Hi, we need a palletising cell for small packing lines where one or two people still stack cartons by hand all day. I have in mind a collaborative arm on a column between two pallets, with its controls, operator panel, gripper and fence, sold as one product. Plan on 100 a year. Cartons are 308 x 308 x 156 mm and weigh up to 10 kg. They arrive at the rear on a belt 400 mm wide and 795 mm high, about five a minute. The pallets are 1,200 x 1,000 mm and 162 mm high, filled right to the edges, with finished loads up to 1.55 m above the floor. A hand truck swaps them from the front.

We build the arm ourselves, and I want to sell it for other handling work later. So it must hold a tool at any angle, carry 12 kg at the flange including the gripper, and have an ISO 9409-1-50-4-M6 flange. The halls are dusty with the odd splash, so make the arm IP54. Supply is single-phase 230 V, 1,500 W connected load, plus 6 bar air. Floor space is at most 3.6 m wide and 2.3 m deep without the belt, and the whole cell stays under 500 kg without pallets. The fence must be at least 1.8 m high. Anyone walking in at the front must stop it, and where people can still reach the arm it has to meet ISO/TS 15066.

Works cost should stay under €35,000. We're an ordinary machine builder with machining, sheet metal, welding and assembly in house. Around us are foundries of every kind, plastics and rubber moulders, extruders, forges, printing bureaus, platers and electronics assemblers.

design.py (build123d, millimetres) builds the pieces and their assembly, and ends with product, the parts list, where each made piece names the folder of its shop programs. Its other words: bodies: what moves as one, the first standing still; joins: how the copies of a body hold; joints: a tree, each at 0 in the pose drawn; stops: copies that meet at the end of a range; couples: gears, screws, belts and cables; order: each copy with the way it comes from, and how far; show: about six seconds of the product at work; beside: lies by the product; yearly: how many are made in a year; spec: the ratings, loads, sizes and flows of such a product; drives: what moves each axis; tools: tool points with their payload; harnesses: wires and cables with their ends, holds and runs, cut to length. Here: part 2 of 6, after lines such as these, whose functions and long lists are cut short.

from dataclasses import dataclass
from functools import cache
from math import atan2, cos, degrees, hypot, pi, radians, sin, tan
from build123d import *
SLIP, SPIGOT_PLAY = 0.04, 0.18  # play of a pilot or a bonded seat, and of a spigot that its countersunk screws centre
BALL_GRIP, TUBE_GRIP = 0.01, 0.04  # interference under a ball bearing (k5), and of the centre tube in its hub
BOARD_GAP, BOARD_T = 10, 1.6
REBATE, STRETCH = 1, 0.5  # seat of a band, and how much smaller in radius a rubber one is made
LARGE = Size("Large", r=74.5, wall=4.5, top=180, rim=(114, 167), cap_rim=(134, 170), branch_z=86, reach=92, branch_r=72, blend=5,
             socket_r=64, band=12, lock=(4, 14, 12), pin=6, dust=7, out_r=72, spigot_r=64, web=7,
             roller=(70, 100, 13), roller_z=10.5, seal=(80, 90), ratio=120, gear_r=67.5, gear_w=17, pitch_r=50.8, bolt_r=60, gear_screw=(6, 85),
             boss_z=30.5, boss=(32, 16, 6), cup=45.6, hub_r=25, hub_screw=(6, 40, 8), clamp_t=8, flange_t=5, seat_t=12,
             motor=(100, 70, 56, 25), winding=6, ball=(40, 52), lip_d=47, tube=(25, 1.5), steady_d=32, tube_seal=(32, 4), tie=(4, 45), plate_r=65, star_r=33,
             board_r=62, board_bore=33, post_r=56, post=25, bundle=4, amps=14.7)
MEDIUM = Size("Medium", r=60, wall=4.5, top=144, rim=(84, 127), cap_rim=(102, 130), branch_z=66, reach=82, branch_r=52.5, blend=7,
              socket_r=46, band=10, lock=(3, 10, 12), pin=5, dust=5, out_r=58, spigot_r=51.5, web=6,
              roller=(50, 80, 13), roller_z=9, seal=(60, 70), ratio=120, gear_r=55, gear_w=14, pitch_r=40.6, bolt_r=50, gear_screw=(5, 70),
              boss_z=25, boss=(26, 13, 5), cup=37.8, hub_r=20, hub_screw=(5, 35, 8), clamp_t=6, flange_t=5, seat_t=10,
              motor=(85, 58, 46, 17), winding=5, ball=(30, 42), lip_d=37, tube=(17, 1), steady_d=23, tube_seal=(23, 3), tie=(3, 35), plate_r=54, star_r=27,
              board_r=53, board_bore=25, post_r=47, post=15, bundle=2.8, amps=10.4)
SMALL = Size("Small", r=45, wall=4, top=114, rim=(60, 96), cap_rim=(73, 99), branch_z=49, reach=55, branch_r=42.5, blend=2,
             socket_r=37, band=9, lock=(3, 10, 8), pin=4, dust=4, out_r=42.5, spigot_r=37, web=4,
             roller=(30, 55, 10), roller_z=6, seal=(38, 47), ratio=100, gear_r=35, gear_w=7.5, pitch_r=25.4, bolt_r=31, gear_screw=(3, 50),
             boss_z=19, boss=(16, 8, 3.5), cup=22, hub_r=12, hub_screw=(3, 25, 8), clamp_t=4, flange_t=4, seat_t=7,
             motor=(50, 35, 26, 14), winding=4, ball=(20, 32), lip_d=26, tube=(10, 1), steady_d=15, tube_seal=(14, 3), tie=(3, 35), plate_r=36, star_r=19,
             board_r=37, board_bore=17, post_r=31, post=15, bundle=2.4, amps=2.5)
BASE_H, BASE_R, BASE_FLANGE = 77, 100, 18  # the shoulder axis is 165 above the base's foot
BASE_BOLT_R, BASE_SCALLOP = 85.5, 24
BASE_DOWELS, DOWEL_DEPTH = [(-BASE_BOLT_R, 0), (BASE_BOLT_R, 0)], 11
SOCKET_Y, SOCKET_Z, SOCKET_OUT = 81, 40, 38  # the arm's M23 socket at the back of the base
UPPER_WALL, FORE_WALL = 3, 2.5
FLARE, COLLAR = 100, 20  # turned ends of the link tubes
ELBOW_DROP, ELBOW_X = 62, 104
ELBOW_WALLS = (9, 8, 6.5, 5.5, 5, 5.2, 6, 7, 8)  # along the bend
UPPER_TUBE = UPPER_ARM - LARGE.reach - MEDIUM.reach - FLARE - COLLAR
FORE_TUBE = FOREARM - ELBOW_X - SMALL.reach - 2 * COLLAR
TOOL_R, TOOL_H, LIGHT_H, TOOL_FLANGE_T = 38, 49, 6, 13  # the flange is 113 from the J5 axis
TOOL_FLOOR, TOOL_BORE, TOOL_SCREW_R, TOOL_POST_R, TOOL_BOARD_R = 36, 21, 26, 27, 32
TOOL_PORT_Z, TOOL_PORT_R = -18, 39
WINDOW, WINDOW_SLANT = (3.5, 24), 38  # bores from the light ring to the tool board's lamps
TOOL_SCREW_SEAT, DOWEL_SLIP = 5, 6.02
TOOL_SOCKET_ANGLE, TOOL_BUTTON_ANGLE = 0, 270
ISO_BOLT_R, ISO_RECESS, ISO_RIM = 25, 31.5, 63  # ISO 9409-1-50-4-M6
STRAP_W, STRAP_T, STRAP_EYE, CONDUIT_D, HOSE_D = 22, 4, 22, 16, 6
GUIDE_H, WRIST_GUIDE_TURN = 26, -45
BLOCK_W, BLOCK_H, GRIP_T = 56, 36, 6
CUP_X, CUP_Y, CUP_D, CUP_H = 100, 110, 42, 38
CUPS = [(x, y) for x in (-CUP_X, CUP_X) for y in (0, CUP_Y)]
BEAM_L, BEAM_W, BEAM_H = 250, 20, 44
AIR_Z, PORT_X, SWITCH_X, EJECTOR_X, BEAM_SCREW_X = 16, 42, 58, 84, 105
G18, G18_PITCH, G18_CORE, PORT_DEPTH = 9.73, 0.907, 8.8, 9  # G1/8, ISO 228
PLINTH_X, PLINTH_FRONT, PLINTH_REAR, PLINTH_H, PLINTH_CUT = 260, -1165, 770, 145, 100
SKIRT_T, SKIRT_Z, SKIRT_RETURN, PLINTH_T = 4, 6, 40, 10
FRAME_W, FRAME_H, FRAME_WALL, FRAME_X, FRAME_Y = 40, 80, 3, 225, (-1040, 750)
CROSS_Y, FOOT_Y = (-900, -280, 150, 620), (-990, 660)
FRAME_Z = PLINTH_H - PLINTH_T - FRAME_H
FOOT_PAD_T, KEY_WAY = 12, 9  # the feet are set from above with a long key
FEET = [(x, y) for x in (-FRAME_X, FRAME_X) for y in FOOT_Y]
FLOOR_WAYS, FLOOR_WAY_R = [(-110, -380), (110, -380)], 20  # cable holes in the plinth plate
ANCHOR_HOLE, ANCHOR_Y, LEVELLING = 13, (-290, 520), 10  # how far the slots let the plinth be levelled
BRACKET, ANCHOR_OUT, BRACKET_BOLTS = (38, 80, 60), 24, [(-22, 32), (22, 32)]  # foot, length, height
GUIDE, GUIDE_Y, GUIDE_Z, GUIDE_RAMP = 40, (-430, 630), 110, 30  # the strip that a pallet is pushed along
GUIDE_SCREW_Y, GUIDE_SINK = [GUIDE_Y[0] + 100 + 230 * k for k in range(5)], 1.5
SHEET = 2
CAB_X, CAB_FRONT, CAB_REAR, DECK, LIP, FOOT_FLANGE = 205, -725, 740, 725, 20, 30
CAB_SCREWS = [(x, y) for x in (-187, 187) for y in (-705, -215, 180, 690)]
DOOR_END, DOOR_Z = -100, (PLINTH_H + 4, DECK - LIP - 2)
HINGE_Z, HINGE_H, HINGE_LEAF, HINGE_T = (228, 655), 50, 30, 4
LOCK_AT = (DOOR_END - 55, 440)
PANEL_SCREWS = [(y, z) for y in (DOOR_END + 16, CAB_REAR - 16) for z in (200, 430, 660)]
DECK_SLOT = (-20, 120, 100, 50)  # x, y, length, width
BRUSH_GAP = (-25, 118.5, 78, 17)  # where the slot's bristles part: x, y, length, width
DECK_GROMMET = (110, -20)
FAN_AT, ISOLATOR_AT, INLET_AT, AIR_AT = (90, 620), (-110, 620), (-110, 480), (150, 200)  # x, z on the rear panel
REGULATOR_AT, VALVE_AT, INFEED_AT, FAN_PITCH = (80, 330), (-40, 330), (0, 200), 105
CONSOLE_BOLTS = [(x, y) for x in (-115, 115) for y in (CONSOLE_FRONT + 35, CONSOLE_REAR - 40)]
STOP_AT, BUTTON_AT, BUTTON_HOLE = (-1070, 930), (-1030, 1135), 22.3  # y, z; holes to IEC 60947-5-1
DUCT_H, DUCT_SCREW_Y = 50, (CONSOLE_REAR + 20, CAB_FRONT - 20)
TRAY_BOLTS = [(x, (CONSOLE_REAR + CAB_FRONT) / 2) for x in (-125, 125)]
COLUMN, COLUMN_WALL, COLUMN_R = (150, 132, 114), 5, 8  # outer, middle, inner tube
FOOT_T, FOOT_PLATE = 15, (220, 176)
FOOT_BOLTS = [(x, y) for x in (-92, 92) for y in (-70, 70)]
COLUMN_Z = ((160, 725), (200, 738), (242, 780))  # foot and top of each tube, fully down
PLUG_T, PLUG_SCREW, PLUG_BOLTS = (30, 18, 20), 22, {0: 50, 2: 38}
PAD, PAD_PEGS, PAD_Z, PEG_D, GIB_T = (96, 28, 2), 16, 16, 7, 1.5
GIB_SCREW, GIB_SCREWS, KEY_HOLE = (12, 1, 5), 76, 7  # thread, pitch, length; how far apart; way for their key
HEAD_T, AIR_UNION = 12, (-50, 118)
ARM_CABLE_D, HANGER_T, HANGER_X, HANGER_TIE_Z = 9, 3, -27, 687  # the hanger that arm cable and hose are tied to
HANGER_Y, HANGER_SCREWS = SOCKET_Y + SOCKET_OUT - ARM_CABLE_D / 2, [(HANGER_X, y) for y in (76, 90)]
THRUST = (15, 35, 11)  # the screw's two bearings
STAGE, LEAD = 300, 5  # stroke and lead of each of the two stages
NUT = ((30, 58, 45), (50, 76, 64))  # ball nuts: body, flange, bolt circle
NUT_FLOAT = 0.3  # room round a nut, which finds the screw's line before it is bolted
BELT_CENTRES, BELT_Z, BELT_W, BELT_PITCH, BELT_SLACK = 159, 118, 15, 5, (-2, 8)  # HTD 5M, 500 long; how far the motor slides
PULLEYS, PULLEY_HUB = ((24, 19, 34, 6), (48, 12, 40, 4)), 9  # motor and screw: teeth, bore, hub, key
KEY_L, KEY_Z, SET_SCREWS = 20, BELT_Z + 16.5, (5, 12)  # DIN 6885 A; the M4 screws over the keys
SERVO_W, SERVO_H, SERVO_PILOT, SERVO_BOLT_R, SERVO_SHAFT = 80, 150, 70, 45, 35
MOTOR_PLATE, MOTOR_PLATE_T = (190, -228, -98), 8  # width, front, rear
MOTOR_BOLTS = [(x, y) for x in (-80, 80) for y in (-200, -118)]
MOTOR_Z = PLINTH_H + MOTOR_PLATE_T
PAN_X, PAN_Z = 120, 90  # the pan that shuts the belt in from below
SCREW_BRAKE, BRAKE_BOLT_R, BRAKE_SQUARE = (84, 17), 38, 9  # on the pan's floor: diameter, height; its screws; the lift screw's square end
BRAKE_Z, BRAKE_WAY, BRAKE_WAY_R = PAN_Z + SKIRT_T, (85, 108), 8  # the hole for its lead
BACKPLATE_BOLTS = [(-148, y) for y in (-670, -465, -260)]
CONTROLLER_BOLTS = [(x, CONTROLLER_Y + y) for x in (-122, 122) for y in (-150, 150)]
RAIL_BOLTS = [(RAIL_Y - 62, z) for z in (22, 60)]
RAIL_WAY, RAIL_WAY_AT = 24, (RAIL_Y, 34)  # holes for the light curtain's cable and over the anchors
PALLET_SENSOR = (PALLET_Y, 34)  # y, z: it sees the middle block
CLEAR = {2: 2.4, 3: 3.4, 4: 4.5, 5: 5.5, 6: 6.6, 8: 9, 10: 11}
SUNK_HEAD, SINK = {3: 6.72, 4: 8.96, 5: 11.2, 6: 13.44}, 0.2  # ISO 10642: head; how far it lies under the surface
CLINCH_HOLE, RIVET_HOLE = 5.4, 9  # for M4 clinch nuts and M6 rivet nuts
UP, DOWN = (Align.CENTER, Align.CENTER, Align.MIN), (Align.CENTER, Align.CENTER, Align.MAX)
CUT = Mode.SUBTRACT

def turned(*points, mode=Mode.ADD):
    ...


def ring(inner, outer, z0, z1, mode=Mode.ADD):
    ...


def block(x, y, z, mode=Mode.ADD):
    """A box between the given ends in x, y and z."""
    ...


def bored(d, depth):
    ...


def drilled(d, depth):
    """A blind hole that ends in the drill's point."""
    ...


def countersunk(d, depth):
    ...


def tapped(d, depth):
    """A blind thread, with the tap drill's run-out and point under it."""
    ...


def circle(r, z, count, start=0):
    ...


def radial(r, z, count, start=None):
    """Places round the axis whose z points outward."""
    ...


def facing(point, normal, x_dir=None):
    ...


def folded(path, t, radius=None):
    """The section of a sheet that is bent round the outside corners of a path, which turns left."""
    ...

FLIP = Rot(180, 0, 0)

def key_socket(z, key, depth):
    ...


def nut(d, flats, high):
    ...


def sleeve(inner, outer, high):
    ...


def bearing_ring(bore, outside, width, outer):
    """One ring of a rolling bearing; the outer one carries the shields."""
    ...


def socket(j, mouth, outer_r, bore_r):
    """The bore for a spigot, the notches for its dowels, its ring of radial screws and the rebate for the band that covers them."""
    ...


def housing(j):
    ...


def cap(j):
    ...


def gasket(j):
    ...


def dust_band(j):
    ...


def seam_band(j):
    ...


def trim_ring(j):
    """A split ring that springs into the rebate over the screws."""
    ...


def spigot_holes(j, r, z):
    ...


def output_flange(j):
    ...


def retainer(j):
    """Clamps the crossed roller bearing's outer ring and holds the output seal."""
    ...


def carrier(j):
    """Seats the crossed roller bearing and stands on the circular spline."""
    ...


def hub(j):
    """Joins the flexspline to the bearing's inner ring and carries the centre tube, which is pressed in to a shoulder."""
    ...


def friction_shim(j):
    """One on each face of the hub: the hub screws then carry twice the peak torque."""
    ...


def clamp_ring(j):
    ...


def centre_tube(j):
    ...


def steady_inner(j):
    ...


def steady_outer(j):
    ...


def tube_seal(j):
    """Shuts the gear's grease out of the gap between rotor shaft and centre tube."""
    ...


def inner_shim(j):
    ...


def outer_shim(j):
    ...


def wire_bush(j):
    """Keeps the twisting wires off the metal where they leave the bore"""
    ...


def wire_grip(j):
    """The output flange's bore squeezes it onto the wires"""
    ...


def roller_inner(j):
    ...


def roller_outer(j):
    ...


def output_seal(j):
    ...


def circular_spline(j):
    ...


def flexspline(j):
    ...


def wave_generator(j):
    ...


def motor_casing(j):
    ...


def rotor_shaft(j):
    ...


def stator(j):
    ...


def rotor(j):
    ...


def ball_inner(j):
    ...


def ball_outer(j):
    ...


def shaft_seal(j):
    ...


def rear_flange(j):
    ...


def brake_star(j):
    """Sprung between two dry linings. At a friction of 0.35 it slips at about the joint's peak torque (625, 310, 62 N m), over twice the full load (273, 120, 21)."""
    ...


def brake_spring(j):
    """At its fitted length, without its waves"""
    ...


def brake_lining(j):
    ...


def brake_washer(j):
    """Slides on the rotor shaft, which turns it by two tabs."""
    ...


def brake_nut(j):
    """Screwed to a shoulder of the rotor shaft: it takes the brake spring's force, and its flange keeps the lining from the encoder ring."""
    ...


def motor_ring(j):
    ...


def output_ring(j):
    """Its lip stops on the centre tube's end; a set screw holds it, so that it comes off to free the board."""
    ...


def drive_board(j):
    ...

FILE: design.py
def make_large_drive_board():
    return drive_board(LARGE)


# ---------------------------------------------------------------- the pieces of J3
def make_medium_housing():
    return housing(MEDIUM)


def make_medium_cap():
    return cap(MEDIUM)


def make_medium_gasket():
    return gasket(MEDIUM)


def make_medium_dust_band():
    return dust_band(MEDIUM)


def make_medium_seam_band():
    return seam_band(MEDIUM)


def make_medium_trim_ring():
    return trim_ring(MEDIUM)


def make_medium_output_flange():
    return output_flange(MEDIUM)


def make_medium_retainer():
    return retainer(MEDIUM)


def make_medium_carrier():
    return carrier(MEDIUM)


def make_medium_hub():
    return hub(MEDIUM)


def make_medium_clamp_ring():
    return clamp_ring(MEDIUM)


def make_medium_centre_tube():
    return centre_tube(MEDIUM)


def make_medium_wire_grip():
    return wire_grip(MEDIUM)


def make_medium_wire_bush():
    return wire_bush(MEDIUM)


def make_medium_roller_inner():
    return roller_inner(MEDIUM)


def make_medium_roller_outer():
    return roller_outer(MEDIUM)


def make_medium_output_seal():
    return output_seal(MEDIUM)


def make_medium_circular_spline():
    return circular_spline(MEDIUM)


def make_medium_flexspline():
    return flexspline(MEDIUM)


def make_medium_wave_generator():
    return wave_generator(MEDIUM)


def make_medium_motor_casing():
    return motor_casing(MEDIUM)


def make_medium_rotor_shaft():
    return rotor_shaft(MEDIUM)


def make_medium_stator():
    return stator(MEDIUM)


def make_medium_rotor():
    return rotor(MEDIUM)


def make_medium_ball_inner():
    return ball_inner(MEDIUM)


def make_medium_ball_outer():
    return ball_outer(MEDIUM)


def make_medium_shaft_seal():
    return shaft_seal(MEDIUM)


def make_medium_rear_flange():
    return rear_flange(MEDIUM)


def make_medium_brake_star():
    return brake_star(MEDIUM)


def make_medium_brake_spring():
    return brake_spring(MEDIUM)


def make_medium_brake_lining():
    return brake_lining(MEDIUM)


def make_medium_brake_washer():
    return brake_washer(MEDIUM)


def make_medium_brake_nut():
    return brake_nut(MEDIUM)


def make_medium_steady_inner():
    return steady_inner(MEDIUM)


def make_medium_steady_outer():
    return steady_outer(MEDIUM)


def make_medium_tube_seal():
    return tube_seal(MEDIUM)


def make_medium_inner_shim():
    return inner_shim(MEDIUM)


def make_medium_outer_shim():
    return outer_shim(MEDIUM)


def make_medium_friction_shim():
    return friction_shim(MEDIUM)


def make_medium_motor_ring():
    return motor_ring(MEDIUM)


def make_medium_output_ring():
    return output_ring(MEDIUM)


def make_medium_drive_board():
    return drive_board(MEDIUM)


# ---------------------------------------------------------------- the pieces of J4, J5 and J6
def make_small_housing():
    return housing(SMALL)


def make_small_cap():
    return cap(SMALL)


def make_small_gasket():
    return gasket(SMALL)


def make_small_dust_band():
    return dust_band(SMALL)


def make_small_seam_band():
    return seam_band(SMALL)


def make_small_trim_ring():
    return trim_ring(SMALL)


def make_small_output_flange():
    return output_flange(SMALL)


def make_small_retainer():
    return retainer(SMALL)


def make_small_carrier():
    return carrier(SMALL)


def make_small_hub():
    return hub(SMALL)


def make_small_clamp_ring():
    return clamp_ring(SMALL)


def make_small_centre_tube():
    return centre_tube(SMALL)


def make_small_wire_grip():
    return wire_grip(SMALL)


def make_small_wire_bush():
    return wire_bush(SMALL)


def make_small_roller_inner():
    return roller_inner(SMALL)


def make_small_roller_outer():
    return roller_outer(SMALL)


def make_small_output_seal():
    return output_seal(SMALL)


def make_small_circular_spline():
    return circular_spline(SMALL)


def make_small_flexspline():
    return flexspline(SMALL)


def make_small_wave_generator():
    return wave_generator(SMALL)


def make_small_motor_casing():
    return motor_casing(SMALL)


def make_small_rotor_shaft():
    return rotor_shaft(SMALL)


def make_small_stator():
    return stator(SMALL)


def make_small_rotor():
    return rotor(SMALL)


def make_small_ball_inner():
    return ball_inner(SMALL)


def make_small_ball_outer():
    return ball_outer(SMALL)


def make_small_shaft_seal():
    return shaft_seal(SMALL)


def make_small_rear_flange():
    return rear_flange(SMALL)


def make_small_brake_star():
    return brake_star(SMALL)


def make_small_brake_spring():
    return brake_spring(SMALL)


def make_small_brake_lining():
    return brake_lining(SMALL)


def make_small_brake_washer():
    return brake_washer(SMALL)


def make_small_brake_nut():
    return brake_nut(SMALL)


def make_small_steady_inner():
    return steady_inner(SMALL)


def make_small_steady_outer():
    return steady_outer(SMALL)


def make_small_tube_seal():
    return tube_seal(SMALL)


def make_small_inner_shim():
    return inner_shim(SMALL)


def make_small_outer_shim():
    return outer_shim(SMALL)


def make_small_friction_shim():
    return friction_shim(SMALL)


def make_small_motor_ring():
    return motor_ring(SMALL)


def make_small_output_ring():
    return output_ring(SMALL)


def make_small_drive_board():
    return drive_board(SMALL)


# ================================================================ base and links
def base_body(stock=0):
    """The cast cone, with stock on its two faces."""
    neck = BASE_H - LARGE.band
    with BuildPart() as p:
        turned((0, -stock), (BASE_R + 0.04 * stock, -stock), (BASE_R - 0.6, 15), (BASE_R - 3, 19), (78, neck - 5), (LARGE.out_r + 1, neck - 1),
               (LARGE.out_r + 0.5 - 0.04 * stock, BASE_H + stock), (0, BASE_H + stock))
    return p.part


def base_room(past=0):
    """The cored hollow, with stock in the socket."""
    neck = BASE_H - LARGE.band
    with BuildPart() as p:
        turned((0, -past), (73 - 0.04 * past, -past), (73.2, 5), (71, neck - 28), (LARGE.spigot_r - 2, neck - 4), (LARGE.spigot_r - 2.64 - 0.04 * past, BASE_H + past), (0, BASE_H + past))
    return p.part


def base_scallops():
    with BuildSketch(Plane.XY.offset(BASE_FLANGE)) as s:
        with PolarLocations(BASE_BOLT_R + BASE_SCALLOP / 2, 4, 45):
            SlotCenterToCenter(BASE_SCALLOP, BASE_SCALLOP - 2)
    return s.sketch


def dowel_slot():
    """The second dowel only clocks the base."""
    with BuildSketch() as s:
        with Locations(BASE_DOWELS[1]):
            SlotCenterToCenter(2, DOWEL_SLIP)
    return s.sketch


def base_bolts(z):
    return circle(BASE_BOLT_R, z, 4, 45)


def make_base():
    with BuildPart() as p:
        add(base_body())
        add(base_room(), mode=CUT)
        socket(LARGE, Pos(0, 0, BASE_H), LARGE.out_r, LARGE.spigot_r)
        extrude(base_scallops(), BASE_H, mode=CUT)
        with Locations(*base_bolts(BASE_FLANGE)):
            bored(CLEAR[10], BASE_FLANGE)
        with Locations(FLIP):
            with Locations(BASE_DOWELS[0]):
                drilled(DOWEL_SLIP, DOWEL_DEPTH)
        extrude(dowel_slot(), DOWEL_DEPTH, mode=CUT)
        with Locations(facing((0, SOCKET_Y, SOCKET_Z), (0, 1, 0))):
            Cylinder(14, 20, align=UP, mode=CUT)
            bored(20, 20)
    return p.part


def end_blank(j, wall, stock=0):
    """stock: what spigot and shoulder keep until the link is welded."""
    inside, spigot = j.socket_r - j.spigot_wall, j.socket_r - SPIGOT_PLAY / 2 + stock
    with BuildPart() as p:
        turned((inside, -j.band, 0.5), (spigot, -j.band, 0.6 + stock), (spigot, -stock), (j.branch_r, -stock), (j.branch_r, COLLAR),
               (j.branch_r - wall - 0.2, COLLAR), (j.branch_r - wall - 0.2, COLLAR + 5, 0.6), (j.branch_r - wall - 3, COLLAR + 5), (j.branch_r - wall - 3, 9), (inside, 3))
    return p.part


def tube_end(j, blank):
    """A spigot that is welded to a link's tube; z = 0 is its shoulder. Both ends of a link are finished and drilled after welding, in one fixture."""
    with BuildPart() as p:
        add(blank)
        spigot_holes(j, j.socket_r, -j.band / 2)
    return p.part


def flare_blank(stock=0):
    j, neck = LARGE, MEDIUM.branch_r
    inside, pilot = j.socket_r - j.spigot_wall, neck - UPPER_WALL - 0.2
    spigot, lead_in = j.socket_r - SPIGOT_PLAY / 2 + stock, 0.6 + stock
    with BuildPart() as p:
        with BuildSketch(Plane.XZ):
            with BuildLine():
                Polyline((inside, 25), (inside, -j.band), (spigot - lead_in, -j.band), (spigot, lead_in - j.band), (spigot, -stock), (j.branch_r, -stock), (j.branch_r, 4))
                TangentArc((neck, FLARE), (j.branch_r, 4), tangent=(0, -1))
                Polyline((neck, FLARE), (pilot, FLARE), (pilot, FLARE + 4.4), (pilot - 0.6, FLARE + 5), (pilot - 3, FLARE + 5), (pilot - 3, FLARE - 15), (inside, 25))
            make_face()
        revolve(axis=Axis.Z)
    return p.part


def make_upper_arm_flare():
    return tube_end(LARGE, flare_blank())


def make_upper_arm_tube():
    return sleeve(MEDIUM.branch_r - UPPER_WALL, MEDIUM.branch_r, UPPER_TUBE)


def make_upper_arm_end():
    return tube_end(MEDIUM, end_blank(MEDIUM, UPPER_WALL))


def make_forearm_tube():
    return sleeve(SMALL.branch_r - FORE_WALL, SMALL.branch_r, FORE_TUBE)


def make_forearm_end():
    return tube_end(SMALL, end_blank(SMALL, FORE_WALL))


ELBOW_MOUTH = Pos(ELBOW_X, 0, -ELBOW_DROP) * Rot(0, 90, 0)


def elbow_body(hollow=False, past=0):
    """The tapering bend from the J3 output (z = 0) to the forearm, or the room in it."""
    sections, run, drop = [], ELBOW_X - SMALL.band, ELBOW_DROP - MEDIUM.band
    for k, wall in enumerate(ELBOW_WALLS):
        turn = k * pi / 2 / (len(ELBOW_WALLS) - 1)
        across = Vector(MEDIUM.out_r * cos(turn), 0, SMALL.branch_r * sin(turn))
        plane = Plane((run * (1 - cos(turn)), 0, -MEDIUM.band - drop * sin(turn)), x_dir=across, z_dir=(-across.Z, 0, across.X))
        sections.append(Wire([Edge.make_circle(across.length - wall * hollow, plane, start, start + 90) for start in range(0, 360, 90)]))
    with BuildPart() as p:
        add(Solid.make_loft(sections))
        extrude(Face(sections[0]), MEDIUM.band + past, dir=(0, 0, 1))
        extrude(Face(sections[-1]), SMALL.band + past, dir=(1, 0, 0))
    return p.part


def make_elbow():
    with BuildPart() as p:
        add(elbow_body())
        add(elbow_body(hollow=True, past=1), mode=CUT)
        socket(MEDIUM, Pos(), MEDIUM.out_r, MEDIUM.spigot_r)
        socket(SMALL, ELBOW_MOUTH, SMALL.branch_r, SMALL.socket_r)
    return p.part


# ================================================================ tool end (z = 0 is its mouth)
def tool_port(angle):
    return radial(TOOL_PORT_R, TOOL_PORT_Z, 1, angle)[0]


def tool_screws(z):
    return circle(TOOL_SCREW_R, z, 4, 22.5)


def tool_posts(z):
    return circle(TOOL_POST_R, z, 4, 67.5)


WINDOWS = [Rot(0, 0, 45 + 90 * k) * Pos(TOOL_R - 3, 0, LIGHT_H / 2 - TOOL_H) * Rot(0, 90 + WINDOW_SLANT, 0) * Pos(0, 0, 2) for k in range(4)]


def tool_blank():
    j = SMALL
    with BuildPart() as p:
        turned((j.spigot_r, 0, 0.5), (j.out_r - REBATE, 0), (j.out_r - REBATE, -j.band), (j.out_r, -j.band), (j.out_r, -j.band - 1), (TOOL_R + 2, -j.band - 8), (TOOL_R, LIGHT_H - TOOL_H),
               (TOOL_R - 3, LIGHT_H - TOOL_H), (TOOL_R - 3, -TOOL_H, 0.4), (TOOL_BORE, -TOOL_H, 0.4), (TOOL_BORE, -TOOL_FLOOR), (TOOL_BOARD_R + 2, -TOOL_FLOOR),
               (TOOL_BOARD_R + 2, -j.band - 0.5), (j.spigot_r, -j.band - 0.5))
    return p.part


def make_tool_housing():
    with BuildPart() as p:
        add(tool_blank())
        socket(SMALL, Pos(), SMALL.out_r, SMALL.spigot_r)
        with Locations(*tool_screws(-TOOL_FLOOR)):
            bored(4, TOOL_H)
        with Locations(*tool_posts(-TOOL_FLOOR)):
            bored(3, TOOL_H)
        with Locations(*WINDOWS):
            bored(*WINDOW)
        with Locations(tool_port(TOOL_SOCKET_ANGLE), tool_port(TOOL_BUTTON_ANGLE)):
            bored(8, 7)
            Cylinder(6, 5, align=UP, mode=CUT)
    return p.part


def make_light_ring():
    with BuildPart() as p:
        turned((TOOL_R - 2.9, 0, 0.5), (TOOL_R, 0), (TOOL_R, LIGHT_H), (TOOL_R - 2.9, LIGHT_H, 0.5))
    return p.part


def flange_bolts(z):
    return circle(ISO_BOLT_R, z, 4, 45)


def make_tool_flange():
    """ISO 9409-1-50-4-M6; z = 0 is the tool's face."""
    t = TOOL_FLANGE_T
    with BuildPart() as p:
        turned((0, 6), (ISO_RECESS / 2, 6), (ISO_RECESS / 2, 0, 0.5), (ISO_RIM / 2, 0, 0.5), (ISO_RIM / 2, 6), (TOOL_R, 6, 2.5), (TOOL_R, t),
               (TOOL_BORE - SLIP / 2, t), (TOOL_BORE - SLIP / 2, t + 1.2, 0.3), (0, t + 1.2))
        with Locations(*flange_bolts(t)):
            bored(6, t)
        with Locations((ISO_BOLT_R, 0, t)):
            bored(DOWEL_SLIP, t)
        with Locations(*tool_screws(TOOL_SCREW_SEAT)):
            Hole(CLEAR[4] / 2)
            bored(7.5, TOOL_SCREW_SEAT)
    return p.part


def make_tool_board():
    with BuildPart() as p:
        Cylinder(TOOL_BOARD_R, BOARD_T, align=UP)
        with Locations(*tool_posts(0)):
            Hole(1.6)
    return p.part


def make_tool_socket():
    with BuildPart() as p:
        turned((0, -6), (4, -6), (4, 0), (5.5, 0), (5.5, 2.5), (4, 2.5), (4, 5), (0, 5))
    return p.part


def make_teach_button():
    with BuildPart() as p:
        turned((0, -6), (4, -6), (4, 0), (5.5, 0), (5.5, 2), (4.5, 2), (4.5, 3.5, 0.8), (0, 3.5))
    return p.part


def make_arm_socket():
    """An angled M23 receptacle: its thread points to -z, its mouth to -x."""
    with BuildPart() as p:
        turned((0, -10), (10, -10), (10, 0), (13, 0), (13, SOCKET_OUT + 13, 4), (0, SOCKET_OUT + 13))
        with Locations(facing((0, 0, SOCKET_OUT), (-1, 0, 0))):
            Cylinder(11.5, 24, align=UP)
    return p.part


# ================================================================ hose dressing
def strap(r):
    """One screw draws the slit shut on both the link and the conduit."""
    with BuildPart() as p:
        with BuildSketch():
            Circle(r + STRAP_T)
            with Locations((r + STRAP_EYE / 2, 0)):
                Rectangle(STRAP_EYE, CONDUIT_D + 6)
            with Locations((r + STRAP_EYE, 0)):
                Circle(CONDUIT_D / 2 + 3)
                Circle(CONDUIT_D / 2, mode=CUT)
                Rectangle(3 * STRAP_EYE, 2, mode=CUT)
            Circle(r, mode=CUT)
        extrude(amount=STRAP_W / 2, both=True)
        with Locations(strap_screw(r)):
            Hole(CLEAR[4] / 2)
    return p.part


def strap_screw(r):
    return facing((r + 8.5, CONDUIT_D / 2 + 3, 0), (0, 1, 0))


def make_upper_arm_strap():
    return strap(MEDIUM.branch_r)


def make_forearm_strap():
    return strap(SMALL.branch_r)


def hose_guide(length, eye, high):
    """An eye on a cap's axis, which holds the hose along x."""
    with BuildPart() as p:
        with BuildSketch():
            SlotOverall(length, 16, rotation=90)
        extrude(amount=4)
        with BuildSketch(Plane.YZ):
            Rectangle(10, high, align=(Align.CENTER, Align.MIN))
            with Locations((0, high)):
                Circle(eye / 2 + 3)
                Circle(eye / 2, mode=CUT)
        extrude(amount=5, both=True)
    return p.part


def make_shoulder_guide():
    return hose_guide(96, CONDUIT_D, GUIDE_H)


def make_wrist_guide():
    return hose_guide(36, HOSE_D, GUIDE_H / 2)


def make_barrel_guide():
    """A saddle on a wrist housing, whose axis is z."""
    with BuildPart() as p:
        with BuildSketch():
            Circle(SMALL.r + 3)
            Rectangle(2 * SMALL.r, 30, align=(Align.MIN, Align.CENTER), mode=Mode.INTERSECT)
            Rectangle(SMALL.r + GUIDE_H / 2, 10, align=(Align.MIN, Align.CENTER))
            with Locations((SMALL.r + GUIDE_H / 2, 0)):
                Circle(HOSE_D / 2 + 3)
                Circle(HOSE_D / 2, mode=CUT)
            Circle(SMALL.r, mode=CUT)
        extrude(amount=7, both=True)
    return p.part


# ================================================================ gripper
def make_gripper_block():
    with BuildPart() as p:
        with BuildSketch():
            RectangleRounded(BLOCK_W + 6, BLOCK_W, 5)
        extrude(amount=-BLOCK_H)
        turned((0, 0), ((ISO_RECESS - SLIP) / 2, 0), ((ISO_RECESS - SLIP) / 2, 4, 0.4), (0, 4))
        with Locations(*flange_bolts(0)):
            bored(CLEAR[6], BLOCK_H)
        with Locations((ISO_BOLT_R, 0)):
            drilled(6, 12)
    return p.part


def make_gripper_plate():
    with BuildPart() as p:
        with BuildSketch() as plan:
            with Locations((0, CUP_Y / 2)):
                Rectangle(2 * CUP_X, 30)
                with GridLocations(2 * CUP_X, 0, 2, 1):
                    Rectangle(28, CUP_Y + 28)
            with Locations((0, (CUP_Y - BLOCK_W) / 4)):
                Rectangle(BLOCK_W + 6, (CUP_Y + BLOCK_W) / 2)
            fillet(plan.vertices(), 5)
            with Locations(*CUPS):
                Circle(5.1, mode=CUT)
            with Locations(*flange_bolts(0)):
                Circle(CLEAR[6] / 2, mode=CUT)
            with Locations((-BEAM_SCREW_X, CUP_Y / 2), (BEAM_SCREW_X, CUP_Y / 2)):
                Circle(CLEAR[4] / 2, mode=CUT)
        extrude(amount=GRIP_T)
    return p.part


def beam_section():
    with BuildSketch() as s:
        Rectangle(BEAM_W, BEAM_H, align=(Align.CENTER, Align.MIN))
        chamfer(s.vertices(), 1)
        with Locations((-BEAM_W / 2, BEAM_H - 10), (BEAM_W / 2, BEAM_H - 10)):
            Rectangle(5, 6, mode=CUT)
        with Locations((0, AIR_Z)):
            Circle(4, mode=CUT)
    return s.sketch


BEAM_PORTS = [facing((x, side * BEAM_W / 2, AIR_Z), (0, side, 0)) for x in (-PORT_X, PORT_X) for side in (-1, 1)]
BEAM_ENDS = [facing((side * BEAM_L / 2, 0, AIR_Z), (side, 0, 0)) for side in (-1, 1)]
BEAM_TOPS = [Pos(x, 0, BEAM_H) for x in (SWITCH_X, EJECTOR_X)]


def make_gripper_beam():
    """Stiffens the plate; its bore is the vacuum manifold."""
    with BuildPart() as p:
        extrude(Plane.YZ * beam_section(), BEAM_L / 2, both=True)
        with Locations(*BEAM_ENDS, *BEAM_TOPS):
            bored(G18, PORT_DEPTH)
        with Locations(*BEAM_PORTS):
            bored(G18, BEAM_W)
        with Locations(*BEAM_ENDS):
            drilled(G18_CORE, PORT_DEPTH + 2)
        with Locations(*BEAM_TOPS):
            drilled(G18_CORE, BEAM_H - AIR_Z)
        with Locations(FLIP * Pos(-BEAM_SCREW_X, 0), FLIP * Pos(BEAM_SCREW_X, 0)):
            tapped(4, 7.5)
    return p.part


def make_cup_stem():
    with BuildPart() as p:
        add(nut(4, 14, 5).moved(Pos(0, 0, -5)))
        ring(2, G18 / 2, 0, GRIP_T + 7)
        turned((2, -5), (4, -5), (4, -10), (5, -10), (4, -12), (2, -12))
    return p.part


def make_suction_cup():
    r = CUP_D / 2
    with BuildPart() as p:
        turned((4, -5), (7.5, -5), (8, -12), (11.5, -18), (14, -26), (r - 0.5, 2 - CUP_H), (r, -CUP_H), (r - 1.2, -CUP_H), (11.5, -27), (9, -19.5), (5, -13), (5, -10), (4, -10))
    return p.part


def make_cup_elbow():
    """Screws onto a cup's stem; its spout points to +x."""
    with BuildPart() as p:
        add(nut(G18, 14, 8))
        with Locations((0, 0, 8)):
            Cylinder(6.5, AIR_Z, align=UP)
        with Locations(facing((18, 0, AIR_Z), (1, 0, 0))):
            Cylinder(5.5, 18, align=DOWN)
            bored(3.6, 18)
        Cylinder(2, AIR_Z + 2.5, align=UP, mode=CUT)
    return p.part


def make_push_fitting():
    with BuildPart() as p:
        add(nut(4, 12, 5))
        ring(2, G18 / 2, -5, 0)
        ring(2, 5.5, 5, 12)
    return p.part


def make_port_plug():
    with BuildPart() as p:
        turned((0, -7), (G18 / 2, -7), (G18 / 2, 0), (7, 0), (7, 3, 0.5), (0, 3))
        key_socket(3, 5, 4)
    return p.part


def make_ejector():
    with BuildPart() as p:
        turned((2, -7), (G18 / 2, -7), (G18 / 2, 0), (7.5, 0), (7.5, 16, 1), (5.5, 16), (5.5, 22), (2, 22))
        with Locations(facing((7.5, 0, 9), (1, 0, 0))):
            bored(3, 3)  # exhaust
    return p.part


def make_vacuum_switch():
    with BuildPart() as p:
        turned((0, -7), (G18 / 2, -7), (G18 / 2, 0), (8, 0), (8, 18, 1.5), (0, 18))
    return p.part


# ================================================================ lifting column
def column_faces(width, z):
    """The middle of each of a tube's four faces; x runs along the face, z outward."""
    return [Rot(0, 0, 90 * k) * facing((width / 2, 0, z), (1, 0, 0), (0, 1, 0)) for k in range(4)]


def plug_screws(width, z):
    return [face * Pos(x, 0) for face in column_faces(width, z) for x in (-PLUG_SCREW, PLUG_SCREW)]


def gib_screws(width, z):
    return [face * Pos(side * GIB_SCREWS / 2, 0) for face in column_faces(width, z) for side in (-1, 1)]


def column_tube(k):
    """Pads are pegged outside the foot of each moving tube and inside the top of the tube round it. With the lift down, a key reaches the lower gibs' screws through holes."""
    width, length = COLUMN[k], COLUMN_Z[k][1] - COLUMN_Z[k][0]
    with BuildPart() as p:
        with BuildSketch():
            RectangleRounded(width, width, COLUMN_R)
            RectangleRounded(width - 2 * COLUMN_WALL, width - 2 * COLUMN_WALL, COLUMN_R - COLUMN_WALL, mode=CUT)
        extrude(amount=length)
        for z in [PLUG_T[k] / 2] + [length - PLUG_T[k] / 2] * (k == 2):
            with Locations(*plug_screws(width - 2 * SINK, z)):
                countersunk(5, COLUMN_WALL)
        for z in [PAD_Z] * (k > 0) + [length - PAD_Z] * (k < 2):
            with Locations(*column_faces(width, z)):
                with GridLocations(PAD_PEGS, 0, 2, 1):
                    bored(PEG_D, COLUMN_WALL)
            with Locations(*gib_screws(width, z)):
                bored(GIB_SCREW[0], COLUMN_WALL)
        for foot, _ in COLUMN_Z[k + 1:]:
            with Locations(*gib_screws(width, foot + PAD_Z - COLUMN_Z[k][0])):
                bored(KEY_HOLE, COLUMN_WALL)
    return p.part


def make_outer_tube():
    return column_tube(0)


def make_middle_tube():
    return column_tube(1)


def make_inner_tube():
    return column_tube(2)


def column_plug(k):
    width = COLUMN[k] - 2 * COLUMN_WALL - 0.25
    with BuildPart() as p:
        with BuildSketch():
            RectangleRounded(width, width, COLUMN_R - 2)
        extrude(amount=PLUG_T[k])
        with Locations(*plug_screws(width, PLUG_T[k] / 2)):
            tapped(5, 10)
    return p.part


def plug_bolts(k, z):
    return circle(PLUG_BOLTS[k], z, 4)


def nut_bolts(k, z):
    return circle(NUT[k][2] / 2, z, 4)


def make_bearing_block():
    """Closes the outer tube and seats the screw's two bearings."""
    with BuildPart() as p:
        add(column_plug(0))
        seat, deep = (THRUST[1] - BALL_GRIP) / 2, 2 * THRUST[2]
        turned((0, 0), (seat + 0.5, 0), (seat, 0.5), (seat, deep), (seat - 2.5, deep), (seat - 2.5, PLUG_T[0]), (0, PLUG_T[0]), mode=CUT)
        with Locations(*plug_bolts(0, 0)):
            Hole(5)
    return p.part


def nut_plate(k):
    with BuildPart() as p:
        add(column_plug(k + 1))
        Hole(NUT[k][0] / 2 + NUT_FLOAT)
        with Locations(*nut_bolts(k, 0)):
            Hole(CLEAR[6] / 2)
    return p.part


def make_middle_plug():
    return nut_plate(0)


def make_inner_plug():
    return nut_plate(1)


def make_head_plug():
    with BuildPart() as p:
        add(column_plug(2))
        with Locations(*plug_bolts(2, 0)):
            Hole(5)
    return p.part


def make_head_plate():
    with BuildPart() as p:
        with BuildSketch():
            Circle(BASE_R)
            SlotCenterPoint((AIR_UNION[0] * 0.8, AIR_UNION[1] * 0.8), AIR_UNION, 36)  # ear for the air union
            with Locations(*base_bolts(0)):
                Circle(5, mode=CUT)
            with Locations(*plug_bolts(2, 0)):
                Circle(CLEAR[10] / 2, mode=CUT)
            with Locations(*BASE_DOWELS):
                Circle(3, mode=CUT)
            with Locations(AIR_UNION):
                Circle(6, mode=CUT)
            with Locations(*HANGER_SCREWS):
                Circle(2, mode=CUT)
        extrude(amount=HEAD_T)
    return p.part


def make_cable_hanger():
    """Hangs between plug and air union, and takes the pull of both loops off them."""
    top, left, right = COLUMN_Z[2][1], AIR_UNION[0] - 11, 11
    section = folded([(HANGER_Y, HANGER_TIE_Z - 12), (HANGER_Y, top), (HANGER_SCREWS[0][1] - 7, top)], HANGER_T)
    with BuildPart() as p:
        extrude(Plane.YZ.offset(left) * section, right - left, dir=(1, 0, 0))
        for x in ((left, HANGER_X - 10), (HANGER_X + 10, right)):
            block(x, (0, HANGER_Y), (HANGER_TIE_Z + 12, top), CUT)
        fillet(p.edges().filter_by(Axis.Y).filter_by_position(Axis.Z, 0, HANGER_TIE_Z + 12), 4)
        with Locations(*[(x, HANGER_Y, HANGER_TIE_Z) for x in (AIR_UNION[0], 0)]):
            with GridLocations(10, 0, 2, 1):
                Box(3.5, 2 * HANGER_T, 8, mode=CUT)
        with Locations(*[(x, y, top) for x, y in HANGER_SCREWS]):
            bored(CLEAR[4], HANGER_T)
    return p.part


def servo_bolts(z):
    return [Pos(0, -BELT_CENTRES) * at for at in circle(SERVO_BOLT_R, z, 4, 45)]


def make_foot_plate():
    with BuildPart() as p:
        with BuildSketch():
            RectangleRounded(*FOOT_PLATE, 10)
            Circle(15, mode=CUT)
            with Locations(*plug_bolts(0, 0), *FOOT_BOLTS):
                Circle(CLEAR[10] / 2, mode=CUT)
        extrude(amount=FOOT_T)
    return p.part


def make_motor_plate():
    """Slides to tighten the belt; with it lifted off, a hand reaches the belt from the cabinet."""
    width, front, rear = MOTOR_PLATE
    with BuildPart() as p:
        with BuildSketch():
            with Locations((0, (front + rear) / 2)):
                RectangleRounded(width, rear - front, 10)
            with Locations((0, -BELT_CENTRES)):
                Circle(SERVO_PILOT / 2 + 0.25, mode=CUT)
            with Locations(*servo_bolts(0)):
                Circle(2.5, mode=CUT)
            with Locations(*[(x, y - sum(BELT_SLACK) / 2) for x, y in MOTOR_BOLTS]):
                SlotCenterToCenter(BELT_SLACK[1] - BELT_SLACK[0], CLEAR[8], rotation=90, mode=CUT)
        extrude(amount=MOTOR_PLATE_T)
    return p.part


def make_glide_pad():
    """z = 0 lies on its gib. The pegs reach into the tube that carries it and take the drag; their grip is only for fitting, as the next tube shuts the pad in."""
    with BuildPart() as p:
        with BuildSketch():
            RectangleRounded(PAD[0], PAD[1], 3)
        extrude(amount=PAD[2], taper=15)
        with GridLocations(PAD_PEGS, 0, 2, 1):
            Cone(PEG_D / 2 + 0.01, PEG_D / 2 + 0.06, 5.5, align=DOWN)
            Cone(1.9, 1.8, 5.5, align=DOWN, mode=CUT)
        with GridLocations(GIB_SCREWS, 0, 2, 1):
            Hole(KEY_HOLE / 2)
    return p.part

def make_gib():
    with BuildPart() as p:
        with BuildSketch():
            RectangleRounded(PAD[0], PAD[1], 3)
            for apart, d in ((PAD_PEGS, PEG_D + 0.4), (GIB_SCREWS, KEY_HOLE)):
                with GridLocations(apart, 0, 2, 1):
                    Circle(d / 2, mode=CUT)
        extrude(amount=GIB_T)
    return p.part


def make_gib_screw():
    """Its hexagon goes right through, so that it is turned from either end."""
    d, _, length = GIB_SCREW
    with BuildPart() as p:
        turned((0, -length), (d / 2, -length, 0.3), (d / 2, 0, 0.3), (0, 0))
        key_socket(0, 5, length)
    return p.part


def collar(outside, inside, high, edge=0):
    with BuildPart() as p:
        with BuildSketch():
            RectangleRounded(outside, outside, 6)
        extrude(amount=high)
        if edge:
            chamfer(p.edges().group_by(Axis.Z)[-1], edge)
        with BuildSketch():
            RectangleRounded(inside + 1, inside + 1, COLUMN_R + 0.5)
        extrude(amount=high, mode=CUT)
    return p.part


def make_deck_collar():
    return collar(166, COLUMN[1], 5)


def make_stage_collar():
    return collar(COLUMN[1] + 2, COLUMN[2], 7, 1.5)


def key_top(k):
    _, bore, _, width = PULLEYS[k]
    return (bore + width - 1) / 2


def keyway(k):
    """About its middle, in the +x side of its shaft."""
    width = PULLEYS[k][3]
    with BuildPart() as p:
        with BuildSketch(Plane.YZ.offset(key_top(k))):
            SlotOverall(KEY_L, width, rotation=90)
        extrude(amount=-width)
    return p.part


def parallel_key(k):
    width = PULLEYS[k][3]
    with BuildPart() as p:
        with BuildSketch():
            SlotOverall(KEY_L, width)
        extrude(amount=width)
        chamfer(p.edges().filter_by(Plane.XY), width / 20)
    return p.part


def make_motor_key():
    return parallel_key(0)


def make_screw_key():
    return parallel_key(1)


# The telescopic screw is drawn fully down, at its height above the floor.
NUT_TOP = COLUMN_Z[1][0] + PLUG_T[1] + 10


def make_lift_screw():
    seat, stop, end, journal = COLUMN_Z[0][0], NUT_TOP + STAGE, PULLEYS[1][1] / 2, (THRUST[0] + BALL_GRIP) / 2
    with BuildPart() as p:
        turned((0, BELT_Z - 1.5), (end, BELT_Z - 1.5, 0.5), (end, seat - 7), (7.5, seat - 7, 0.5), (7.5, seat), (journal, seat), (journal, seat + 22), (10, seat + 22),
               (10, seat + 32), (8, seat + 32), (8, stop), (11, stop), (11, stop + 20), (0, stop + 20))
        add(keyway(1).moved(Pos(0, 0, KEY_Z)), mode=CUT)
        with BuildSketch(Plane.XY.offset(BRAKE_Z + 3)):
            RectangleRounded(BRAKE_SQUARE, BRAKE_SQUARE, 2.2)
        extrude(amount=BELT_Z - BRAKE_Z - 4.5)
        chamfer(p.edges().group_by(Axis.Z)[0], 1)
    return p.part


def brake_bolts(z):
    return circle(BRAKE_BOLT_R, z, 3, 90)


def make_screw_brake():
    """Its springs grip the disc on the lift screw itself, so that the column stands without belt or motor."""
    r, high = SCREW_BRAKE[0] / 2, SCREW_BRAKE[1]
    with BuildPart() as p:
        turned((11, 0), (r, 0), (r, 4), (r - 9, 4), (r - 9, high, 0.5), (11, high), (11, high - 2), (28.5, high - 2), (28.5, high - 6), (11, high - 6))
        with Locations(*brake_bolts(4)):
            bored(CLEAR[4], 4)
    return p.part


def make_screw_brake_disc():
    high = SCREW_BRAKE[1]
    with BuildPart() as p:
        ring(0, 10.5, 4, high)
        ring(0, 28, high - 5.9, high - 2.1)
        with BuildSketch():
            RectangleRounded(BRAKE_SQUARE + 0.1, BRAKE_SQUARE + 0.1, 1)
        extrude(amount=high, mode=CUT)
    return p.part


def make_bearing_nut():
    with BuildPart() as p:
        turned((7.5, -5), (12.5, -5), (12.5, -1), (10.5, 0), (7.5, 0))
        with PolarLocations(12.5, 4):
            Box(4, 4, 10, mode=CUT)
    return p.part


def make_lower_ball_nut():
    (body, flange, _), seat = NUT[0], COLUMN_Z[1][0] + PLUG_T[1]
    with BuildPart() as p:
        turned((8.05, COLUMN_Z[0][0] + 32), (body / 2, COLUMN_Z[0][0] + 32, 0.5), (body / 2, seat), (flange / 2, seat), (flange / 2, NUT_TOP), (22, NUT_TOP),
               (22, NUT_TOP + 3), (20.05, NUT_TOP + 3), (20.05, NUT_TOP), (8.05, NUT_TOP))
        with Locations(*nut_bolts(0, seat)):
            Cylinder(3, 9, align=UP, mode=CUT)
    return p.part


def make_hollow_screw():
    """Stands in a thrust bearing on the lower nut; the solid screw's splined head turns it."""
    foot, stop = NUT_TOP, COLUMN_Z[2][0] + 30 + STAGE
    with BuildPart() as p:
        turned((11.05, foot), (20, foot), (20, foot + 4), (16, foot + 4), (16, stop), (20, stop), (20, stop + 8, 1), (11.05, stop + 8))
    return p.part


def make_upper_ball_nut():
    (body, flange, _), seat = NUT[1], COLUMN_Z[2][0]
    with BuildPart() as p:
        turned((16.05, seat - 10), (flange / 2, seat - 10), (flange / 2, seat), (body / 2, seat), (body / 2, seat + 30, 0.5), (16.05, seat + 30))
        with Locations(*nut_bolts(1, seat)):
            bored(6, 10)
    return p.part


def make_screw_bearing_inner():
    return bearing_ring(*THRUST, outer=False)


def make_screw_bearing_outer():
    return bearing_ring(*THRUST, outer=True)


def pulley_r(teeth):
    return teeth * BELT_PITCH / 2 / pi - 0.57


def over_key(r):
    return radial(r, BELT_W + 2.5 + PULLEY_HUB / 2, 1, 0)


def pulley(k):
    teeth, bore, boss, key = PULLEYS[k]
    r = pulley_r(teeth)
    with BuildPart() as p:
        Cylinder(r, BELT_W + 1, align=UP)
        with PolarLocations(r - 0.5, teeth):
            Cylinder(1.5, BELT_W + 1, align=UP, mode=CUT)
        ring(0, r + 3, -1.5, 0)
        ring(0, r + 3, BELT_W + 1, BELT_W + 2.5)
        ring(0, boss / 2, BELT_W + 2.5, BELT_W + 2.5 + PULLEY_HUB)
        Hole(bore / 2)
        block((0, key_top(k) + 0.3), (-key / 2, key / 2), (-1.5, 2 * BELT_W), CUT)
        with Locations(*over_key(boss / 2)):
            bored(4, boss / 2 - key_top(k))
    return p.part


def make_motor_pulley():
    return pulley(0)


def make_screw_pulley():
    return pulley(1)


def make_lift_belt():
    small, large = (pulley_r(teeth) for teeth, *_ in PULLEYS)
    lean = (large - small) / BELT_CENTRES
    with BuildPart() as p:
        for back, mode in ((1.7, Mode.ADD), (0, CUT)):
            a, b = large + back, small + back
            x, y = (1 - lean ** 2) ** 0.5, -lean
            with BuildSketch():
                with BuildLine():
                    ThreePointArc((a * x, a * y), (0, a), (-a * x, a * y))
                    ThreePointArc((b * x, b * y - BELT_CENTRES), (0, -b - BELT_CENTRES), (-b * x, b * y - BELT_CENTRES))
                    for side in (-1, 1):
                        Line((side * a * x, a * y), (side * b * x, b * y - BELT_CENTRES))
                make_face()
            extrude(amount=BELT_W, mode=mode)
    return p.part


def make_lift_motor():
    with BuildPart() as p:
        Box(SERVO_W, SERVO_W, SERVO_H, align=UP)
        chamfer(p.edges().filter_by(Axis.Z), 24)
        Box(SERVO_W, SERVO_W, 8, align=UP)
        Cylinder(SERVO_PILOT / 2, 3, align=DOWN)
        with Locations((0, 0, -3)):
            Cylinder(PULLEYS[0][1] / 2 + 0.05, 40, align=UP, mode=CUT)
        with PolarLocations(SERVO_BOLT_R, 4, 45):
            Hole(CLEAR[5] / 2)
    return p.part


def make_lift_motor_shaft():
    r = PULLEYS[0][1] / 2
    with BuildPart() as p:
        turned((0, -SERVO_SHAFT), (r, -SERVO_SHAFT, 0.5), (r, 37), (0, 37))
        add(keyway(0).moved(Pos(0, 0, KEY_Z - MOTOR_Z)), mode=CUT)
    return p.part


# ================================================================ plinth
def plinth_plan(inset):
    x, front, cut = PLINTH_X - inset, PLINTH_FRONT + inset, PLINTH_CUT - inset * (1 - tan(pi / 8))
    return [(-x, PLINTH_REAR - inset), (-x, front + cut), (cut - x, front), (x - cut, front), (x, front + cut), (x, PLINTH_REAR - inset)]


def make_plinth_plate():
    with BuildPart() as p:
        with BuildSketch() as plan:
            Polygon(*plinth_plan(SKIRT_T), align=None)
            fillet(plan.vertices(), 6)
            with Locations((0, -BELT_CENTRES / 2)):
                SlotCenterToCenter(BELT_CENTRES, 124, rotation=90, mode=CUT)  # room for the lift's belt
            with Locations(*FLOOR_WAYS):
                Circle(FLOOR_WAY_R, mode=CUT)
            with Locations(BRAKE_WAY):
                Circle(BRAKE_WAY_R, mode=CUT)
            for d, places in ((10, FOOT_BOLTS), (KEY_WAY, FEET), (8, CONSOLE_BOLTS + MOTOR_BOLTS), (6, CAB_SCREWS + TRAY_BOLTS + BACKPLATE_BOLTS + CONTROLLER_BOLTS)):
                with Locations(*places):
                    Circle(d / 2, mode=CUT)
        extrude(amount=PLINTH_T)
    return p.part


def make_nose_skirt():
    end = PLINTH_FRONT + PLINTH_CUT + SKIRT_RETURN
    with BuildPart() as p:
        extrude(folded([(-PLINTH_X, end), *plinth_plan(0)[1:5], (PLINTH_X, end)], SKIRT_T, 5), PLINTH_H - SKIRT_Z, dir=(0, 0, 1))
    return p.part


def panel(across, up, t):
    """A flat sheet between the given ends, for a piece that is drawn lying and stood up in its place."""
    block(across, up, (0, t))


def holes(d, places):
    with Locations(*places):
        Hole(d / 2)


SKIRT_NUTS = RAIL_BOLTS + [(y + along, z) for y in ANCHOR_Y for along, z in BRACKET_BOLTS]


def levelling_slots(plane, places, t):
    with BuildSketch(plane) as slots:
        with Locations(*places):
            SlotCenterToCenter(LEVELLING, CLEAR[8], rotation=90)
    extrude(slots.sketch, t, mode=CUT)


def make_side_skirt():
    with BuildPart() as p:
        panel((PLINTH_FRONT + PLINTH_CUT + SKIRT_RETURN, PLINTH_REAR), (SKIRT_Z, PLINTH_H), SKIRT_T)
        holes(CLEAR[8], SKIRT_NUTS)
        holes(12, [PALLET_SENSOR, RAIL_WAY_AT])
        holes(6, [(y, GUIDE_Z) for y in GUIDE_SCREW_Y])
    return p.part


def make_anchor_bracket():
    """x = 0 lies on the skirt."""
    foot, length, high = BRACKET
    with BuildPart() as p:
        extrude(Plane.XZ * folded([(0, high), (0, 0), (foot, 0)], SKIRT_T, 5), length / 2, both=True)
        levelling_slots(Plane.YZ, BRACKET_BOLTS, SKIRT_T)
        holes(ANCHOR_HOLE, [(ANCHOR_OUT, 0)])
    return p.part


def make_pallet_guide():
    """Stands proud of sensor, brackets and bolts; z = 0 lies on the skirt."""
    (front, rear), sink = GUIDE_Y, SUNK_HEAD[6] / 2 + GUIDE_SINK
    with BuildPart() as p:
        with BuildSketch(Plane.XZ):
            Polygon((front, 0), (rear, 0), (rear, GUIDE), (front + GUIDE / tan(radians(GUIDE_RAMP)), GUIDE), align=None)
        extrude(amount=GUIDE / 2, both=True)
        with Locations(*[(y, 0, GUIDE) for y in GUIDE_SCREW_Y]):
            CounterSinkHole(CLEAR[6] / 2, sink, counter_sink_angle=90)
    return p.part


def make_rear_skirt():
    with BuildPart() as p:
        panel((SKIRT_T - PLINTH_X, PLINTH_X - SKIRT_T), (SKIRT_Z, PLINTH_H), SKIRT_T)
        block((-190, 190), (0, FRAME_Z), (0, SKIRT_T), CUT)  # opening for a lift truck's forks of 100 x 40
    return p.part


def box_tube(width, high, wall, length):
    """Along y, standing on z = 0."""
    with BuildPart() as p:
        with BuildSketch(Plane.XZ):
            with Locations((0, high / 2)):
                RectangleRounded(width, high, 2 * wall)
                RectangleRounded(width - 2 * wall, high - 2 * wall, wall, mode=CUT)
        extrude(amount=-length)
    return p.part


def make_frame_runner():
    with BuildPart() as p:
        add(box_tube(FRAME_W, FRAME_H, FRAME_WALL, FRAME_Y[1] - FRAME_Y[0]))
        with Locations(*[(0, y - FRAME_Y[0], FRAME_H) for y in FOOT_Y]):
            bored(14, FRAME_H)
    return p.part


def make_frame_crosspiece():
    return box_tube(FRAME_W, FRAME_H, FRAME_WALL, 2 * FRAME_X - FRAME_W)


def make_belt_pan():
    top, front, rear = PLINTH_H - PLINTH_T, CROSS_Y[1] + FRAME_W / 2, CROSS_Y[2] - FRAME_W / 2
    with BuildPart() as p:
        extrude(Plane.XZ.offset(-front - 1) * folded([(-PAN_X, top), (-PAN_X, PAN_Z), (PAN_X, PAN_Z), (PAN_X, top)], SKIRT_T, 5), rear - front - 2, dir=(0, 1, 0))
        holes(4, brake_bolts(BRAKE_Z))
    return p.part


def make_foot_pad():
    with BuildPart() as p:
        Box(FRAME_W, 90, FOOT_PAD_T, align=UP)
        Hole(6)
    return p.part


def levelling_foot(d, sole, high):
    with BuildPart() as p:
        turned((0, 0), (sole / 2, 0), (sole / 2, 5), (d, 16), (d / 2, 16), (d / 2, high, 0.8), (0, high))
        add(nut(d - 2, 1.5 * d, 6).moved(Pos(0, 0, 16)))
    return p.part


def make_plinth_foot():
    with BuildPart() as p:
        add(levelling_foot(12, 58, 75))
        key_socket(75, 6, 6)
    return p.part


def make_post_foot():
    return levelling_foot(8, 60, 98)


def make_pallet_sensor():
    with BuildPart() as p:
        turned((0, -36), (6, -36), (6, 0), (8, 0), (8, 3, 1), (0, 3))
    return p.part


# ================================================================ cabinet
def make_hood():
    """The deck and the left side."""
    section = folded([(CAB_X, DECK - LIP), (CAB_X, DECK), (-CAB_X, DECK), (-CAB_X, PLINTH_H), (FOOT_FLANGE - CAB_X, PLINTH_H)], SHEET)
    with BuildPart() as p:
        extrude(Plane.XZ.offset(-CAB_FRONT) * section, CAB_REAR - CAB_FRONT, dir=(0, 1, 0))
        with BuildSketch(Plane.XY.offset(DECK)):
            RectangleRounded(COLUMN[0] + 3, COLUMN[0] + 3, COLUMN_R)
            with Locations(DECK_SLOT[:2]):
                RectangleRounded(*DECK_SLOT[2:], 12)
            with Locations(DECK_GROMMET):
                Circle(6.5)
        extrude(amount=-SHEET, mode=CUT)
        with Locations(*[(x, y, PLINTH_H + SHEET) for x, y in CAB_SCREWS if x < 0]):
            bored(7, SHEET)
    return p.part


def make_slot_liner():
    """Its bristles are drawn as a sheet, parted round the hanger"""
    length, width = DECK_SLOT[2:]
    with BuildPart() as p:
        with BuildSketch():
            RectangleRounded(length + 10, width + 10, 17)
        extrude(amount=3)
        with BuildSketch():
            RectangleRounded(length - 0.4, width - 0.4, 11.8)
        extrude(amount=-6)
        with BuildSketch():
            RectangleRounded(length - 7, width - 7, 8.5)
        extrude(amount=-6, mode=CUT)
        with BuildSketch():
            with Locations((BRUSH_GAP[0] - DECK_SLOT[0], BRUSH_GAP[1] - DECK_SLOT[1])):
                RectangleRounded(*BRUSH_GAP[2:], 2)
        extrude(amount=3, mode=CUT)
    return p.part


def make_side_frame():
    x = CAB_X - SHEET
    section = folded([(CAB_X - FOOT_FLANGE, PLINTH_H), (x, PLINTH_H), (x, DECK - 5)], SHEET)
    with BuildPart() as p:
        extrude(Plane.XZ.offset(-CAB_FRONT - SHEET) * section, CAB_REAR - CAB_FRONT - 2 * SHEET, dir=(0, 1, 0))
        with BuildSketch(Plane.YZ.offset(x)):
            for front, rear in ((CAB_FRONT, DOOR_END), (DOOR_END, CAB_REAR)):
                with Locations(((front + rear) / 2, sum(DOOR_Z) / 2)):
                    RectangleRounded(rear - front - 60, DOOR_Z[1] - DOOR_Z[0] - 50, 12)
            with Locations(*PANEL_SCREWS):
                Circle(CLINCH_HOLE / 2)
            with Locations(*[(CAB_FRONT + 18, z) for z in HINGE_HOLES]):
                Circle(6)  # clears the door's nuts
        extrude(amount=-SHEET, mode=CUT)
        with Locations(*[(x, y, PLINTH_H + SHEET) for x, y in CAB_SCREWS if x > 0]):
            bored(7, SHEET)
    return p.part


def end_panel():
    with BuildPart() as p:
        panel((SHEET - CAB_X, CAB_X - SHEET), (PLINTH_H + SHEET, DECK - SHEET), SHEET)
        fillet(p.edges().filter_by(Axis.Z), SHEET + 0.2)
    return p.part


HINGE_HOLES = [z + side * 14 for z in HINGE_Z for side in (-1, 1)]


def make_front_panel():
    with BuildPart() as p:
        add(end_panel())
        block((-110, 110), (PLINTH_H, PLINTH_H + DUCT_H - 6), (0, SHEET), CUT)  # way from the duct
        holes(CLINCH_HOLE, [(CAB_X - 18, z) for z in HINGE_HOLES])
    return p.part


def pair(at, pitch):
    return [(at[0] + side * pitch / 2, at[1]) for side in (-1, 1)]


FAN_SCREWS = [(FAN_AT[0] + x * FAN_PITCH / 2, FAN_AT[1] + z * FAN_PITCH / 2) for x in (-1, 1) for z in (-1, 1)]
REAR_SCREWS = {"Filter fan": FAN_SCREWS, "Air regulator": pair(REGULATOR_AT, 28), "Air valve": pair(VALVE_AT, 28), "Isolator": pair(ISOLATOR_AT, 80)}


def make_rear_panel():
    with BuildPart() as p:
        add(end_panel())
        holes(CLEAR[4], [at for places in REAR_SCREWS.values() for at in places])
        holes(BUTTON_HOLE, [ISOLATOR_AT, INLET_AT])
        holes(12.5, [AIR_AT, INFEED_AT])
        with BuildSketch():
            with Locations(FAN_AT, (-100, 230)):
                with GridLocations(0, 10, 1, 9):
                    SlotOverall(86, 5)  # air in and out
        extrude(amount=SHEET, mode=CUT)
    return p.part


def make_door():
    with BuildPart() as p:
        panel((CAB_FRONT + 2, DOOR_END - 1.5), DOOR_Z, SHEET)
        fillet(p.edges().filter_by(Axis.Z), 2)
        holes(CLINCH_HOLE, [(CAB_FRONT + 18, z) for z in HINGE_HOLES])
        holes(BUTTON_HOLE, [LOCK_AT])
    return p.part


def make_side_panel():
    with BuildPart() as p:
        panel((DOOR_END + 1.5, CAB_REAR), DOOR_Z, SHEET)
        fillet(p.edges().filter_by(Axis.Z), 2)
        holes(CLEAR[4], PANEL_SCREWS)
    return p.part


def make_stiffener():
    """An angle that is spot welded inside door and side panel."""
    with BuildPart() as p:
        extrude(folded([(0, -20), (0, 0), (-18, 0)], SHEET), 230, both=True)
    return p.part


# A corner hinge: its pin is z, one leaf lies on the cabinet's front (toward -x), the other on the door (toward +y).
def make_hinge_frame_leaf():
    with BuildPart() as p:
        block((-HINGE_T - HINGE_LEAF, 0), (0, HINGE_T), (-HINGE_H / 2, HINGE_H / 2))
        Cylinder(5, HINGE_H)
        Cylinder(6.5, HINGE_H / 2 + 0.2, mode=CUT)
        Cylinder(2, HINGE_H)
        with Locations(*[facing((-HINGE_T - 18, 0, z), (0, -1, 0)) for z in (-14, 14)]):
            Hole(CLEAR[4] / 2)
    return p.part
